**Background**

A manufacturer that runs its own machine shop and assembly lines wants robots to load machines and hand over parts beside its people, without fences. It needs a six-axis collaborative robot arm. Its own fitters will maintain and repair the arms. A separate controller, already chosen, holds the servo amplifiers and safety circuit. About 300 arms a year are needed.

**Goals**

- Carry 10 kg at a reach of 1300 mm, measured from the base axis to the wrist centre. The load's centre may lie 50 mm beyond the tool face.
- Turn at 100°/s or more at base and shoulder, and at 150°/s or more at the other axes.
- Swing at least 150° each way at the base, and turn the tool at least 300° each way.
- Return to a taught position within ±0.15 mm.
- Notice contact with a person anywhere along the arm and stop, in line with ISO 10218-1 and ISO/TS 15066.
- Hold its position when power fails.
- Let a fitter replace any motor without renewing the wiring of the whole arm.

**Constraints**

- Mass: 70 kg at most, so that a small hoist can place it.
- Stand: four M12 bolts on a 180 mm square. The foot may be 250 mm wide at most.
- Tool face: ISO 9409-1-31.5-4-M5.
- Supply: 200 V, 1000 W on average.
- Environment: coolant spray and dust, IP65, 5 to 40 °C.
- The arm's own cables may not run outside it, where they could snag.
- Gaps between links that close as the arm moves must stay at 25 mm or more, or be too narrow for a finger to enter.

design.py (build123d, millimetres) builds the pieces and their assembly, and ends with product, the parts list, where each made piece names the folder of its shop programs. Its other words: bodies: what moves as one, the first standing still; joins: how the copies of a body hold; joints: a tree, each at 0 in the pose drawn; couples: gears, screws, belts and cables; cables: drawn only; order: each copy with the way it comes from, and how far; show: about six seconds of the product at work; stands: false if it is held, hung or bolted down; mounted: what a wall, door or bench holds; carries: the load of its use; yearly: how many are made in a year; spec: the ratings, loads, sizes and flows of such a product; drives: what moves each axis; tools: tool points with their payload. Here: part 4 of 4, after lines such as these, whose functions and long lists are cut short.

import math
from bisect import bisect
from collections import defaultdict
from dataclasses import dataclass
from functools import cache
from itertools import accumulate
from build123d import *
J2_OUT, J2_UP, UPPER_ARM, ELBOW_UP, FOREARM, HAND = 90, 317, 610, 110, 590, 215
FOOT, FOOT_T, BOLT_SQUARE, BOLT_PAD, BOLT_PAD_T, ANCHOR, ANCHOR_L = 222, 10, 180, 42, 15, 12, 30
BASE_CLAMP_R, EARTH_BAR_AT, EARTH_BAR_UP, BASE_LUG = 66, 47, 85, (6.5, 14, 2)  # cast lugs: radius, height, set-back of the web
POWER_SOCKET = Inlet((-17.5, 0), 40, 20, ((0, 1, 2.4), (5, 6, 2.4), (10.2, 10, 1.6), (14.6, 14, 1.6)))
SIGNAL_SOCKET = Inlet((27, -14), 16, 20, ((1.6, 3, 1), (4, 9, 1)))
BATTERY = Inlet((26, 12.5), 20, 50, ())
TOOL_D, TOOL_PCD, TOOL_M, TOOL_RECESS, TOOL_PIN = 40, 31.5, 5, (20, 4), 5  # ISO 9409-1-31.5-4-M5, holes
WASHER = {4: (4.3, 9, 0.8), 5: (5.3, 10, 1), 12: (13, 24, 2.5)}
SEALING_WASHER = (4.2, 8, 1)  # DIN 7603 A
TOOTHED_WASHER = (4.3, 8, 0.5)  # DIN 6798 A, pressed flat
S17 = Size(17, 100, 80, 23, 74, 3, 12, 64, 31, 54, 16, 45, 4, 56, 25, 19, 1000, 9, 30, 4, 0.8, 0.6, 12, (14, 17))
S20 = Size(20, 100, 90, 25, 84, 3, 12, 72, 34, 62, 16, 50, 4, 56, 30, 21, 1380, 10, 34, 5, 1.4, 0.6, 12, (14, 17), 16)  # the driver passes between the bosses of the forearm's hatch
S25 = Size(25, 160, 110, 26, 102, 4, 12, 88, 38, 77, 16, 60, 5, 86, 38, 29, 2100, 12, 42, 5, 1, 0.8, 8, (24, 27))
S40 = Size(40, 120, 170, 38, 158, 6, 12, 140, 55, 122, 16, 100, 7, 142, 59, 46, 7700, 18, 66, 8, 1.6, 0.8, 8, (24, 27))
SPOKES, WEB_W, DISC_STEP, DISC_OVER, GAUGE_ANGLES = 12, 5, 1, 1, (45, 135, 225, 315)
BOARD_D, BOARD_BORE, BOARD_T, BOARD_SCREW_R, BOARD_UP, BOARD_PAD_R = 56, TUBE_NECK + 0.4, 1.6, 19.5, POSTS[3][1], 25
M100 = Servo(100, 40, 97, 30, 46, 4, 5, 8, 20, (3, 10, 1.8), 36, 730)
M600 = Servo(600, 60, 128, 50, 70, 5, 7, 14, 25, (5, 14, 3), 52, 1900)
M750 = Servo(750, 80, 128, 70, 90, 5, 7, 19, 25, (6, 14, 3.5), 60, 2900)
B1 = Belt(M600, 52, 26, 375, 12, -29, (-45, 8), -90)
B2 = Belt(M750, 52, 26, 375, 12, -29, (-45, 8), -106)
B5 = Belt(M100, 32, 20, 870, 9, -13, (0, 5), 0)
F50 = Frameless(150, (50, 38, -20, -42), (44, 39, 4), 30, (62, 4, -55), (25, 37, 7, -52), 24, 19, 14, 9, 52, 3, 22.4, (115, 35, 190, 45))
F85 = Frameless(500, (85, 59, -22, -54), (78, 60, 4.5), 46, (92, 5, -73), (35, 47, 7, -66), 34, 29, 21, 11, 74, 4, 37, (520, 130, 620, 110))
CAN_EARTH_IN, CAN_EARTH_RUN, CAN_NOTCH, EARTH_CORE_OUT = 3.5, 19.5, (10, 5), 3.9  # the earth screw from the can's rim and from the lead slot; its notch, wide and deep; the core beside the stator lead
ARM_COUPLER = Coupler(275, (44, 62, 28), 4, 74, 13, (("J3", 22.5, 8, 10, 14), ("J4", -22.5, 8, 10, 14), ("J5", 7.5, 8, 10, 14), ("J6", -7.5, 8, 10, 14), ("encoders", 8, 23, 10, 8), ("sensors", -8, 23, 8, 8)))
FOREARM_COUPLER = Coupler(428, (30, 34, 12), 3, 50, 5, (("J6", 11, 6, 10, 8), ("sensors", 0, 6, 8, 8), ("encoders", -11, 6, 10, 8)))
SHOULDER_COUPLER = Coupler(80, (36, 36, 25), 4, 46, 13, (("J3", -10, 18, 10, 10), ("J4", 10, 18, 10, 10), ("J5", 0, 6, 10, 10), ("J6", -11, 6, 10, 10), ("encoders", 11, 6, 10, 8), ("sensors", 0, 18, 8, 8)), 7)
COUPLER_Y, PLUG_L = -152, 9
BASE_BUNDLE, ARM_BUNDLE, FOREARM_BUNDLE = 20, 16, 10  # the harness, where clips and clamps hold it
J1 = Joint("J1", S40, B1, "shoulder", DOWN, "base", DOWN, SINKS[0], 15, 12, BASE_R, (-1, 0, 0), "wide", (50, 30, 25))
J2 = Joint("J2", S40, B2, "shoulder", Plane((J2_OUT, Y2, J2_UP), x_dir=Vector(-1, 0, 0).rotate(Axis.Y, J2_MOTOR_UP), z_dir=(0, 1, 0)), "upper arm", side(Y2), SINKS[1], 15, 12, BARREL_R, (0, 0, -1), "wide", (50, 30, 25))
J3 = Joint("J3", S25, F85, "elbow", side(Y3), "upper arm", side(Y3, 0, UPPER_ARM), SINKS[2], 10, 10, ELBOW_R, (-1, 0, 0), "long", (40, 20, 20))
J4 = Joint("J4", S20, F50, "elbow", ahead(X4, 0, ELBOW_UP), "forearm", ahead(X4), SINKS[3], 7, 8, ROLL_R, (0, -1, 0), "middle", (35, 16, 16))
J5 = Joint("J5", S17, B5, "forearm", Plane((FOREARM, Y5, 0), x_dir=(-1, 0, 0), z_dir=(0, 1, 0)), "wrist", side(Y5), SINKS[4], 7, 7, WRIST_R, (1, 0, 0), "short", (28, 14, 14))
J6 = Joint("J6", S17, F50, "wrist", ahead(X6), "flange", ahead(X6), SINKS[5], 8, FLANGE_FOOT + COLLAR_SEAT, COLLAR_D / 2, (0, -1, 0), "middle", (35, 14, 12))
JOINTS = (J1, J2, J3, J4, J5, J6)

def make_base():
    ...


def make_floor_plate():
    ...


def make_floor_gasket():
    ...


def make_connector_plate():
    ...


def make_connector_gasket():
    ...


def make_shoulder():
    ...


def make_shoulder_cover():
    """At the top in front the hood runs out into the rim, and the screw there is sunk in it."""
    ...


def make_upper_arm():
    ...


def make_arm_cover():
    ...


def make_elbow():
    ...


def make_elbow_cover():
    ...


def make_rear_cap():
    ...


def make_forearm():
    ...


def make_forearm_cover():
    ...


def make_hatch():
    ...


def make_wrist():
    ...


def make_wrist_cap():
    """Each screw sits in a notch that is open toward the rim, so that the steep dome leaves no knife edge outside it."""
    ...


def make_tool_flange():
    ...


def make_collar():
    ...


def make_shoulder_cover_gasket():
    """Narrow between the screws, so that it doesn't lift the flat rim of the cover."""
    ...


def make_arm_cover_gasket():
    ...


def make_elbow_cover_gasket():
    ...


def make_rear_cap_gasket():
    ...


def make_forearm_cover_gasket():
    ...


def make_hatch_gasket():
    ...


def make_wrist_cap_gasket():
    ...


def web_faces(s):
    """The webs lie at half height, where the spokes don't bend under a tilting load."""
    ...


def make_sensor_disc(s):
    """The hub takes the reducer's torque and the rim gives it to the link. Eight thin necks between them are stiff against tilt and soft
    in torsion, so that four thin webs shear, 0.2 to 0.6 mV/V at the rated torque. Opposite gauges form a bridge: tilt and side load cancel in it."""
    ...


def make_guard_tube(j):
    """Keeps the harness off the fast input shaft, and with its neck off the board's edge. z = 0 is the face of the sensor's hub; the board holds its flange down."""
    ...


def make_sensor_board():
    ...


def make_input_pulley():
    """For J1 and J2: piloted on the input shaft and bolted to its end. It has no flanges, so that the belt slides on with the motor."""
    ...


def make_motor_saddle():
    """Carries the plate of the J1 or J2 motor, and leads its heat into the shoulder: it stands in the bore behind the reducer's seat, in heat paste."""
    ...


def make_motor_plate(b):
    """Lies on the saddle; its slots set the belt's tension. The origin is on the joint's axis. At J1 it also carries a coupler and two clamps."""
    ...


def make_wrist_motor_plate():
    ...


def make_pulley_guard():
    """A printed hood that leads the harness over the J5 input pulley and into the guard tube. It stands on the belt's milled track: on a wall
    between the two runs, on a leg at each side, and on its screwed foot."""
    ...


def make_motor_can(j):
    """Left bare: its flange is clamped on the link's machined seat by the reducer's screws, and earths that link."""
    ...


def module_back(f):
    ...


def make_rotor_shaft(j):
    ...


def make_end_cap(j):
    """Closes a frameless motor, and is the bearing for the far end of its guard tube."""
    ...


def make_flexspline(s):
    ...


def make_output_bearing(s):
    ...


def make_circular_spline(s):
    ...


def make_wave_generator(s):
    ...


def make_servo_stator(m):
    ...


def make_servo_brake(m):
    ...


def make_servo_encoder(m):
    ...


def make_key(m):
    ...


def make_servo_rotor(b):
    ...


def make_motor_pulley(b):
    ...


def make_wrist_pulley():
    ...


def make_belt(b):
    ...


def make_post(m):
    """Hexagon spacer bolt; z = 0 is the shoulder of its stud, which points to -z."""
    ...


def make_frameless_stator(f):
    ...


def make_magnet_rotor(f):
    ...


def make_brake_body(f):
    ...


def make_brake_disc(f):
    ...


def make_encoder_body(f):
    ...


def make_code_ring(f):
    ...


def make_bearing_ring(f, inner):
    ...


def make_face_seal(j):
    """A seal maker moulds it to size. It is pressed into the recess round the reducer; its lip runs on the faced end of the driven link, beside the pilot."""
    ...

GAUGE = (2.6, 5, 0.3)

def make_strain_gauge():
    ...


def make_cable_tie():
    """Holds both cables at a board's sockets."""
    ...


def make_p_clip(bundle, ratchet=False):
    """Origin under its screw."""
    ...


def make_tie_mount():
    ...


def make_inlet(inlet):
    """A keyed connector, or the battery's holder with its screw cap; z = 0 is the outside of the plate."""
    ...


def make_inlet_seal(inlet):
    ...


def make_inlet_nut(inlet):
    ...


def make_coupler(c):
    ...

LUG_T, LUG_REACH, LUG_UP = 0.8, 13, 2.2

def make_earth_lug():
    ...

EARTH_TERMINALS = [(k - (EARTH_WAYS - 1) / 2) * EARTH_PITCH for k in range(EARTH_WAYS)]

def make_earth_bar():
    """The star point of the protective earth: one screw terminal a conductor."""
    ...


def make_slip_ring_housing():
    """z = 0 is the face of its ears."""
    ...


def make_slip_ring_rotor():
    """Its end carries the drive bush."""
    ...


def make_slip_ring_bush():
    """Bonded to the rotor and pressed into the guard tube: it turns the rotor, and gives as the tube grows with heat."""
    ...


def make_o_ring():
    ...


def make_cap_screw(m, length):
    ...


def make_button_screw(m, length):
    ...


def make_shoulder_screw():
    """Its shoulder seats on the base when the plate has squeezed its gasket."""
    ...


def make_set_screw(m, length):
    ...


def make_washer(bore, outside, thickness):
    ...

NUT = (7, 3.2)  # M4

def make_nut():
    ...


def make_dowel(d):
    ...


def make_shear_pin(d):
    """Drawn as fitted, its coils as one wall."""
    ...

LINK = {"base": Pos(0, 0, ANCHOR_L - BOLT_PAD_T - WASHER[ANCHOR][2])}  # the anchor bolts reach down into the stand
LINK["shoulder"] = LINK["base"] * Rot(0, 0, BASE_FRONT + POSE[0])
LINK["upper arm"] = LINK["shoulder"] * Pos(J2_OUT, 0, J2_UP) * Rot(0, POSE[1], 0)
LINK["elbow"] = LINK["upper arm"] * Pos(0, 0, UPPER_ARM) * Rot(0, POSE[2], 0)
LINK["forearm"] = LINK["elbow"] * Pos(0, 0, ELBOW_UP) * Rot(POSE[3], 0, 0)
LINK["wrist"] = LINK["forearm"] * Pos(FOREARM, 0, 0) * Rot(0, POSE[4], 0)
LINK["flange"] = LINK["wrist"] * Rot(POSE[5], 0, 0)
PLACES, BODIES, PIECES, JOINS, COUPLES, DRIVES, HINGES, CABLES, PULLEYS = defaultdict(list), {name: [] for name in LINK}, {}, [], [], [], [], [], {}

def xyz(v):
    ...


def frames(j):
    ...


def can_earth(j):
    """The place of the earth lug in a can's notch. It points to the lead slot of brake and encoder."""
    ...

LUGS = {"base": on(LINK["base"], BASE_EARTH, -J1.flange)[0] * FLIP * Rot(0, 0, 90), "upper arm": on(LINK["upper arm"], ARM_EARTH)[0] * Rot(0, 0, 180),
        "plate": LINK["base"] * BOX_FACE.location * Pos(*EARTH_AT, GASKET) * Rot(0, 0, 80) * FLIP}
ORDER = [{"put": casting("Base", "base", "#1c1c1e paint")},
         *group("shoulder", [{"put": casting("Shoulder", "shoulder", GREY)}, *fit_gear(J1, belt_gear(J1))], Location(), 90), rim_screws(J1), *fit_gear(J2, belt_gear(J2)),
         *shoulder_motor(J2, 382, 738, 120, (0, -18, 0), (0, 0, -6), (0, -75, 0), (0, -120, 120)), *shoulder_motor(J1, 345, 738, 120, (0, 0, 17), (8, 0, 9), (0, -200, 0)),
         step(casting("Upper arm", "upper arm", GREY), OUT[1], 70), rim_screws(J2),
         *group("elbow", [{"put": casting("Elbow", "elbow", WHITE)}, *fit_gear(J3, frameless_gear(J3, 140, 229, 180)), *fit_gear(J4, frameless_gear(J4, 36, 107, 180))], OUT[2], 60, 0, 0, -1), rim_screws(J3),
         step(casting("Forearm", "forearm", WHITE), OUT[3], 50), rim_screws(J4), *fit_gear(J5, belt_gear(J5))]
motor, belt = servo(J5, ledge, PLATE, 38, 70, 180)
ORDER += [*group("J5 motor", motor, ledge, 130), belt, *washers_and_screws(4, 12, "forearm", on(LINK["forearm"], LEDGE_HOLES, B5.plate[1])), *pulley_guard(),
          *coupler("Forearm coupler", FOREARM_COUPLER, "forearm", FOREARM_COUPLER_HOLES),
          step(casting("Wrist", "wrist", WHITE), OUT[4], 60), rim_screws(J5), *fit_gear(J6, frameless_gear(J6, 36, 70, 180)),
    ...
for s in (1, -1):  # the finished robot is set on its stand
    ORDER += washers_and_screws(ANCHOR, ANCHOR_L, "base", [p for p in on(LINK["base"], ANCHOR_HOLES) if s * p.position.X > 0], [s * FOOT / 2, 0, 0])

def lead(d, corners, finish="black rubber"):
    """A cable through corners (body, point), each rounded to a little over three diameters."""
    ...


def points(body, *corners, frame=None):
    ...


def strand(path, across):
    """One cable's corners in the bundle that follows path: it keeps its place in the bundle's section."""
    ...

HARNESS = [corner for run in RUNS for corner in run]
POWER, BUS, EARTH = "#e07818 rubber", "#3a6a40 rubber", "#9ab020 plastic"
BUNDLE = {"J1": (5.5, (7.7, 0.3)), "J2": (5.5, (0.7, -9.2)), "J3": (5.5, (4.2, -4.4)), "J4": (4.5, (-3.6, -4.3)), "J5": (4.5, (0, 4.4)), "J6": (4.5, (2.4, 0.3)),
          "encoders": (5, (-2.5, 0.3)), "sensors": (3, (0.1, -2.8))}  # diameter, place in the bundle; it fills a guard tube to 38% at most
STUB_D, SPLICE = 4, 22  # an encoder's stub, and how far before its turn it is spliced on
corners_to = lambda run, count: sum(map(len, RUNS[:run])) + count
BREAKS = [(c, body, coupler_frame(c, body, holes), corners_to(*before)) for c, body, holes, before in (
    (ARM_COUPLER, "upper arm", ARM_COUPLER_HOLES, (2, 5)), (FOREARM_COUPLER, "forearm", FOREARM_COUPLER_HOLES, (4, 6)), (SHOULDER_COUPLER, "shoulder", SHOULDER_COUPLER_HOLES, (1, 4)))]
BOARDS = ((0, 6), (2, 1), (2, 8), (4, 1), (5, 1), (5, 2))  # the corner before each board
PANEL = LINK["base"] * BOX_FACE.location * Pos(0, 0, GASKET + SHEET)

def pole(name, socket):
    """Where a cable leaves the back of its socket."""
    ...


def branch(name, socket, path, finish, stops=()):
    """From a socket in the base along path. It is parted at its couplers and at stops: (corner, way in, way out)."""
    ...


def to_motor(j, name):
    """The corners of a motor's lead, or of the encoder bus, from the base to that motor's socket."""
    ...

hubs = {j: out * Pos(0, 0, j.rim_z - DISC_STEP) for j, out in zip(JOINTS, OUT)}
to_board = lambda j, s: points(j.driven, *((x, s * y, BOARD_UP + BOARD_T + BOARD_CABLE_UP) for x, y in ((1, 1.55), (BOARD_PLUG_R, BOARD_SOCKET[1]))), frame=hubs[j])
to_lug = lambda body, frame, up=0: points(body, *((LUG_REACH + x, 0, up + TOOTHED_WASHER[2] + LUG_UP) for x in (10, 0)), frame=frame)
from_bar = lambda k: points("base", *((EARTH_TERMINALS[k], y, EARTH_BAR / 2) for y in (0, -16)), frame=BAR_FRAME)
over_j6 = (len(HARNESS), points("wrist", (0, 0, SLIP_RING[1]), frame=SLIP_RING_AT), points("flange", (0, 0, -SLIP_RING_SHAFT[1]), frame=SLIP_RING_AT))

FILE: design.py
branch("sensors", SIGNAL_SOCKET, strand(HARNESS, BUNDLE["sensors"][1]), BUS, [over_j6, *((corners_to(*last), to_board(j, -1), to_board(j, 1)) for j, last in zip(JOINTS, BOARDS))])
branch("encoders", SIGNAL_SOCKET, to_motor(J6, "encoders"), BUS)
for j in JOINTS:
    branch(j.name, POWER_SOCKET, to_motor(j, j.name), POWER)
    if j is not J6:
        (_, before), (_, corner), *plug = to_motor(j, "encoders")[-4:]
        lead(STUB_D, [(j.holder, corner + (before - corner).normalized() * SPLICE), (j.holder, corner), *plug], BUS)
    r, web = j.size.hub_r + j.size.spoke / 2, web_faces(j.size)[1] - j.rim_z + DISC_STEP
    for a in GAUGE_ANGLES:  # three enamelled wires in a sleeve
        lead(1, points(j.driven, (r, 0, web + GAUGE[2]), (r, 0, 1.2), (BOARD_PAD_R, 0, 1.2), (BOARD_PAD_R, 0, BOARD_UP), frame=hubs[j] * Rot(0, 0, a)), "white plastic")
for j in (J3, J4, J6):
    f, core = j.motor, j.motor.lead_r + EARTH_CORE_OUT
    for d, y, z in ((3, 0, f.stator[3]), (2, 4.5, f.can[2] - f.brake)):  # stator, brake
        lead(d, points(j.holder, (-f.lead_r, y, z), (-f.lead_r, y, module_back(f)), frame=frames(j)[0]))
    slot = points(j.holder, *((-core, 0, z) for z in (module_back(f), f.can[2] + CAN_NOTCH[1] - TOOTHED_WASHER[2] - LUG_UP)), frame=frames(j)[0])
    lead(1.6, slot + to_lug(j.holder, can_earth(j))[1:], EARTH)
(x, y), depth, stud = POWER_SOCKET.at, POWER_SOCKET.depth, to_lug("base", LUGS["plate"], NUT[1])
lead(2.5, from_bar(1) + points("base", (EARTH_TERMINALS[1], EARTH_BAR_AT + 16, 110)) + to_lug("base", LUGS["base"]), EARTH)
lead(2.5, [*from_bar(2), ("base", stud[0][1] - Vector(0, 55, 0)), *stud], EARTH)
lead(3.4, from_bar(3) + points("base", (x + 13, y + 4, -depth - 30), (x + 13, y + 4, -depth), frame=PANEL), EARTH)
for k, j in enumerate(sorted(JOINTS, key=lambda j: pole(j.name, POWER_SOCKET).X), 4):
    braid = pole(j.name, POWER_SOCKET) - Vector(0, 10, 0)
    lead(1.6, [*from_bar(k), ("base", braid + Vector(0, 0, 16)), ("base", braid)], EARTH)
lead(2.5, points("upper arm", *((ARM_COUPLER.size[0] / 2 - PLUG_L + u, 29.5, 4) for u in (0, 12)), frame=BREAKS[0][2]) + to_lug("upper arm", LUGS["upper arm"]), EARTH)
for aside, colour in ((-2.5, "red plastic"), (-4.2, "black plastic")):
    (x, y), (u, v) = (BATTERY.at[0] + aside, BATTERY.at[1]), (SIGNAL_SOCKET.at[0] + aside, SIGNAL_SOCKET.at[1] + 3)
    lead(1.5, points("base", (x, y, -BATTERY.depth), (x, y, -BATTERY.depth - 7), (u, y - 13, -BATTERY.depth - 7), (u, v, -SIGNAL_SOCKET.depth - 8), (u, v, -SIGNAL_SOCKET.depth), frame=PANEL), colour)


def copies(name, part):
    return [place * part for place in PLACES[name]]


if __name__ == "__main__":
    assembly = Compound(children=[
        *copies("Base", make_base()),  # Base
        *copies("Shoulder", make_shoulder()),  # Shoulder
        *copies("Input pulley", make_input_pulley()),  # Input pulley
        *copies("Motor saddle", make_motor_saddle()),  # Motor saddle
        *copies("Sensor disc 40", make_sensor_disc(S40)),  # Sensor disc 40
        *copies("Guard tube wide", make_guard_tube(J1)),  # Guard tube wide
        *copies("Sensor board", make_sensor_board()),  # Sensor board
        *copies("J2 motor plate", make_motor_plate(B2)),  # J2 motor plate
        *copies("J1 motor plate", make_motor_plate(B1)),  # J1 motor plate
        *copies("Upper arm", make_upper_arm()),  # Upper arm
        *copies("Elbow", make_elbow()),  # Elbow
        *copies("J3 rotor shaft", make_rotor_shaft(J3)),  # J3 rotor shaft
        *copies("J3 motor can", make_motor_can(J3)),  # J3 motor can
        *copies("End cap 85", make_end_cap(J3)),  # End cap 85
        *copies("Sensor disc 25", make_sensor_disc(S25)),  # Sensor disc 25
        *copies("Guard tube long", make_guard_tube(J3)),  # Guard tube long
        *copies("J4 rotor shaft", make_rotor_shaft(J4)),  # J4 rotor shaft
        *copies("J4 motor can", make_motor_can(J4)),  # J4 motor can
        *copies("End cap 50", make_end_cap(J4)),  # End cap 50
        *copies("Sensor disc 20", make_sensor_disc(S20)),  # Sensor disc 20
        *copies("Guard tube middle", make_guard_tube(J4)),  # Guard tube middle
        *copies("Forearm", make_forearm()),  # Forearm
        *copies("Sensor disc 17", make_sensor_disc(S17)),  # Sensor disc 17
        *copies("Guard tube short", make_guard_tube(J5)),  # Guard tube short
        *copies("J5 motor plate", make_wrist_motor_plate()),  # J5 motor plate
        *copies("Pulley guard", make_pulley_guard()),  # Pulley guard
        *copies("Wrist", make_wrist()),  # Wrist
        *copies("J6 rotor shaft", make_rotor_shaft(J6)),  # J6 rotor shaft
        *copies("J6 motor can", make_motor_can(J6)),  # J6 motor can
        *copies("Tool flange", make_tool_flange()),  # Tool flange
        *copies("Collar", make_collar()),  # Collar
        *copies("Connector plate", make_connector_plate()),  # Connector plate
        *copies("Connector gasket", make_connector_gasket()),  # Connector gasket
        *copies("Floor plate", make_floor_plate()),  # Floor plate
        *copies("Floor gasket", make_floor_gasket()),  # Floor gasket
        *copies("Shoulder cover", make_shoulder_cover()),  # Shoulder cover
        *copies("Shoulder cover gasket", make_shoulder_cover_gasket()),  # Shoulder cover gasket
        *copies("Arm cover", make_arm_cover()),  # Arm cover
        *copies("Arm cover gasket", make_arm_cover_gasket()),  # Arm cover gasket
        *copies("Elbow cover", make_elbow_cover()),  # Elbow cover
        *copies("Elbow cover gasket", make_elbow_cover_gasket()),  # Elbow cover gasket
        *copies("Rear cap", make_rear_cap()),  # Rear cap
        *copies("Rear cap gasket", make_rear_cap_gasket()),  # Rear cap gasket
        *copies("Forearm cover", make_forearm_cover()),  # Forearm cover
        *copies("Forearm cover gasket", make_forearm_cover_gasket()),  # Forearm cover gasket
        *copies("Hatch", make_hatch()),  # Hatch
        *copies("Hatch gasket", make_hatch_gasket()),  # Hatch gasket
        *copies("Wrist cap", make_wrist_cap()),  # Wrist cap
        *copies("Wrist cap gasket", make_wrist_cap_gasket()),  # Wrist cap gasket
        *copies("Flexspline 40", make_flexspline(S40)),  # Flexspline 40
        *copies("Output bearing 40", make_output_bearing(S40)),  # Output bearing 40
        *copies("Circular spline 40", make_circular_spline(S40)),  # Circular spline 40
        *copies("Wave generator 40", make_wave_generator(S40)),  # Wave generator 40
        *copies("Strain gauge", make_strain_gauge()),  # Strain gauge
        *copies("Face seal 40", make_face_seal(J2)),  # Face seal 40
        *copies("Cable tie", make_cable_tie()),  # Cable tie
        *copies("Post M3", make_post(3)),  # Post M3
        *copies("J2 motor stator", make_servo_stator(M750)),  # J2 motor stator
        *copies("J2 motor rotor", make_servo_rotor(B2)),  # J2 motor rotor
        *copies("J2 motor brake", make_servo_brake(M750)),  # J2 motor brake
        *copies("J2 motor encoder", make_servo_encoder(M750)),  # J2 motor encoder
        *copies("J2 motor pulley", make_motor_pulley(B2)),  # J2 motor pulley
        *copies("Key 6", make_key(M750)),  # Key 6
        *copies("J2 belt", make_belt(B2)),  # J2 belt
        *copies("J1 motor stator", make_servo_stator(M600)),  # J1 motor stator
        *copies("J1 motor rotor", make_servo_rotor(B1)),  # J1 motor rotor
        *copies("J1 motor brake", make_servo_brake(M600)),  # J1 motor brake
        *copies("J1 motor encoder", make_servo_encoder(M600)),  # J1 motor encoder
        *copies("J1 motor pulley", make_motor_pulley(B1)),  # J1 motor pulley
        *copies("Key 5", make_key(M600)),  # Key 5
        *copies("J1 belt", make_belt(B1)),  # J1 belt
        *copies("Flexspline 25", make_flexspline(S25)),  # Flexspline 25
        *copies("Output bearing 25", make_output_bearing(S25)),  # Output bearing 25
        *copies("Circular spline 25", make_circular_spline(S25)),  # Circular spline 25
        *copies("Wave generator 25", make_wave_generator(S25)),  # Wave generator 25
        *copies("Magnet rotor 85", make_magnet_rotor(F85)),  # Magnet rotor 85
        *copies("Stator 85", make_frameless_stator(F85)),  # Stator 85
        *copies("Rotor bearing 35 inner ring", make_bearing_ring(F85, inner=True)),  # Rotor bearing 35 inner ring
        *copies("Rotor bearing 35 outer ring", make_bearing_ring(F85, inner=False)),  # Rotor bearing 35 outer ring
        *copies("Brake 85", make_brake_body(F85)),  # Brake 85
        *copies("Brake disc 85", make_brake_disc(F85)),  # Brake disc 85
        *copies("Encoder 85", make_encoder_body(F85)),  # Encoder 85
        *copies("Code ring 85", make_code_ring(F85)),  # Code ring 85
        *copies("Face seal 25", make_face_seal(J3)),  # Face seal 25
        *copies("Flexspline 20", make_flexspline(S20)),  # Flexspline 20
        *copies("Output bearing 20", make_output_bearing(S20)),  # Output bearing 20
        *copies("Circular spline 20", make_circular_spline(S20)),  # Circular spline 20
        *copies("Wave generator 20", make_wave_generator(S20)),  # Wave generator 20
        *copies("Magnet rotor 50", make_magnet_rotor(F50)),  # Magnet rotor 50
        *copies("Stator 50", make_frameless_stator(F50)),  # Stator 50
        *copies("Rotor bearing 25 inner ring", make_bearing_ring(F50, inner=True)),  # Rotor bearing 25 inner ring
        *copies("Rotor bearing 25 outer ring", make_bearing_ring(F50, inner=False)),  # Rotor bearing 25 outer ring
        *copies("Brake 50", make_brake_body(F50)),  # Brake 50
        *copies("Brake disc 50", make_brake_disc(F50)),  # Brake disc 50
        *copies("Encoder 50", make_encoder_body(F50)),  # Encoder 50
        *copies("Code ring 50", make_code_ring(F50)),  # Code ring 50
        *copies("Face seal 20", make_face_seal(J4)),  # Face seal 20
        *copies("Flexspline 17", make_flexspline(S17)),  # Flexspline 17
        *copies("Output bearing 17", make_output_bearing(S17)),  # Output bearing 17
        *copies("Circular spline 17", make_circular_spline(S17)),  # Circular spline 17
        *copies("Wave generator 17", make_wave_generator(S17)),  # Wave generator 17
        *copies("J5 input pulley", make_wrist_pulley()),  # J5 input pulley
        *copies("Face seal 17", make_face_seal(J5)),  # Face seal 17
        *copies("J5 motor stator", make_servo_stator(M100)),  # J5 motor stator
        *copies("J5 motor rotor", make_servo_rotor(B5)),  # J5 motor rotor
        *copies("J5 motor brake", make_servo_brake(M100)),  # J5 motor brake
        *copies("J5 motor encoder", make_servo_encoder(M100)),  # J5 motor encoder
        *copies("J5 motor pulley", make_motor_pulley(B5)),  # J5 motor pulley
        *copies("Key 3", make_key(M100)),  # Key 3
        *copies("J5 belt", make_belt(B5)),  # J5 belt
        *copies("Forearm coupler", make_coupler(FOREARM_COUPLER)),  # Forearm coupler
        *copies("O-ring", make_o_ring()),  # O-ring
        *copies("Sealing screw", make_cap_screw(3, J6.screws[2])),  # Sealing screw
        *copies("Arm coupler", make_coupler(ARM_COUPLER)),  # Arm coupler
        *copies("Shoulder coupler", make_coupler(SHOULDER_COUPLER)),  # Shoulder coupler
        *copies("Slip ring housing", make_slip_ring_housing()),  # Slip ring housing
        *copies("Slip ring rotor", make_slip_ring_rotor()),  # Slip ring rotor
        *copies("Slip ring bush", make_slip_ring_bush()),  # Slip ring bush
        *copies("Harness clamp 20", make_p_clip(BASE_BUNDLE, ratchet=True)),  # Harness clamp 20
        *copies("Harness clamp 16", make_p_clip(ARM_BUNDLE, ratchet=True)),  # Harness clamp 16
        *copies("Earth bar", make_earth_bar()),  # Earth bar
        *copies("Post M4", make_post(4)),  # Post M4
        *copies("Cable clip 16", make_p_clip(ARM_BUNDLE)),  # Cable clip 16
        *copies("Cable clip 10", make_p_clip(FOREARM_BUNDLE)),  # Cable clip 10
        *copies("Power socket", make_inlet(POWER_SOCKET)),  # Power socket
        *copies("Power socket nut", make_inlet_nut(POWER_SOCKET)),  # Power socket nut
        *copies("Power socket seal", make_inlet_seal(POWER_SOCKET)),  # Power socket seal
        *copies("Signal socket", make_inlet(SIGNAL_SOCKET)),  # Signal socket
        *copies("Signal socket nut", make_inlet_nut(SIGNAL_SOCKET)),  # Signal socket nut
        *copies("Signal socket seal", make_inlet_seal(SIGNAL_SOCKET)),  # Signal socket seal
        *copies("Battery", make_inlet(BATTERY)),  # Battery
        *copies("Battery nut", make_inlet_nut(BATTERY)),  # Battery nut
        *copies("Battery seal", make_inlet_seal(BATTERY)),  # Battery seal
        *copies("Sealing washer M4", make_washer(*SEALING_WASHER)),  # Sealing washer M4
        *copies("Shoulder screw", make_shoulder_screw()),  # Shoulder screw
        *copies("Tie mount", make_tie_mount()),  # Tie mount
        *copies("Button screw M3x10", make_button_screw(3, 10)),  # Button screw M3x10
        *copies("Button screw M4x10", make_button_screw(4, 10)),  # Button screw M4x10
        *copies("Button screw M4x14", make_button_screw(4, 14)),  # Button screw M4x14
        *copies("Button screw M4x8", make_button_screw(4, 8)),  # Button screw M4x8
        *copies("Button screw M5x16", make_button_screw(5, 16)),  # Button screw M5x16
        *copies("Button screw M5x6", make_button_screw(5, 6)),  # Button screw M5x6
        *copies("Cap screw M12x30", make_cap_screw(12, 30)),  # Cap screw M12x30
        *copies("Cap screw M3x14", make_cap_screw(3, 14)),  # Cap screw M3x14
        *copies("Cap screw M3x16", make_cap_screw(3, 16)),  # Cap screw M3x16
        *copies("Cap screw M3x28", make_cap_screw(3, 28)),  # Cap screw M3x28
        *copies("Cap screw M3x35", make_cap_screw(3, 35)),  # Cap screw M3x35
        *copies("Cap screw M3x40", make_cap_screw(3, 40)),  # Cap screw M3x40
        *copies("Cap screw M3x5", make_cap_screw(3, 5)),  # Cap screw M3x5
        *copies("Cap screw M3x8", make_cap_screw(3, 8)),  # Cap screw M3x8
        *copies("Cap screw M4x10", make_cap_screw(4, 10)),  # Cap screw M4x10
        *copies("Cap screw M4x12", make_cap_screw(4, 12)),  # Cap screw M4x12
        *copies("Cap screw M4x16", make_cap_screw(4, 16)),  # Cap screw M4x16
        *copies("Cap screw M4x20", make_cap_screw(4, 20)),  # Cap screw M4x20
        *copies("Cap screw M4x40", make_cap_screw(4, 40)),  # Cap screw M4x40
        *copies("Cap screw M4x50", make_cap_screw(4, 50)),  # Cap screw M4x50
        *copies("Cap screw M4x8", make_cap_screw(4, 8)),  # Cap screw M4x8
        *copies("Cap screw M5x14", make_cap_screw(5, 14)),  # Cap screw M5x14
        *copies("Cap screw M5x18", make_cap_screw(5, 18)),  # Cap screw M5x18
        *copies("Cap screw M6x20", make_cap_screw(6, 20)),  # Cap screw M6x20
        *copies("Cap screw M6x25", make_cap_screw(6, 25)),  # Cap screw M6x25
        *copies("Cap screw M6x30", make_cap_screw(6, 30)),  # Cap screw M6x30
        *copies("Cap screw M6x50", make_cap_screw(6, 50)),  # Cap screw M6x50
        *copies("Dowel 3", make_dowel(3)),  # Dowel 3
        *copies("Dowel 4", make_dowel(4)),  # Dowel 4
        *copies("Dowel 6", make_dowel(6)),  # Dowel 6
        *copies("Shear pin 4", make_shear_pin(4)),  # Shear pin 4
        *copies("Shear pin 8", make_shear_pin(8)),  # Shear pin 8
        *copies("Toothed washer M4", make_washer(*TOOTHED_WASHER)),  # Toothed washer M4
        *copies("Earth lug", make_earth_lug()),  # Earth lug
        *copies("Earth nut", make_nut()),  # Earth nut
        *copies("Set screw M3x3", make_set_screw(3, 3)),  # Set screw M3x3
        *copies("Set screw M3x6", make_set_screw(3, 6)),  # Set screw M3x6
        *copies("Set screw M4x5", make_set_screw(4, 5)),  # Set screw M4x5
        *copies("Set screw M4x8", make_set_screw(4, 8)),  # Set screw M4x8
        *copies("Washer M12", make_washer(*WASHER[12])),  # Washer M12
        *copies("Washer M4", make_washer(*WASHER[4])),  # Washer M4
        *copies("Washer M5", make_washer(*WASHER[5])),  # Washer M5
    ])

product = {
    "name": "Six-axis collaborative robot arm, 10 kg at 1300 mm",
    "yearly": 300,
    "pieces": PIECES,
    "bodies": BODIES,
    "joins": JOINS,
    "joints": HINGES,
    "couples": COUPLES,
    "drives": DRIVES,
    "tools": [{"on": "Tool flange-1", "at": xyz((LINK["flange"] * Pos(HAND, 0, 0)).position), "payload_kg": 10}],
    "cables": CABLES,
    "order": ORDER,
    "show": [
        {"move": {"J1": -25, "J2": 50, "J3": 15, "J5": -65}, "seconds": 1.4},
        {"move": {"J2": 15, "J3": 0, "J5": -15}, "seconds": 0.8},
        {"move": {"J1": 150, "J4": 70, "J5": -50, "J6": 180}, "seconds": 2},
        {"move": {"J2": 55, "J3": 10, "J4": 0, "J5": -65, "J6": 90}, "seconds": 1.2},
        {"move": {"J1": 0, "J2": 0, "J3": 0, "J5": 0, "J6": 0}, "seconds": 1.8}],
    "carries": [{"on": ["Tool flange-1"], "newtons": 98}],
    "stands": False,
    "mounted": ["Base-1", *ORDER[-3]["put"], *ORDER[-1]["put"]],
    "spec": {"grams": 61000, "ip": 65, "volts": 200, "watts": 1000, "mates": [["Tool flange-1", f"PCD {TOOL_PCD}"], ["Base-1", f"holes {BOLT_SQUARE}"]]},
}
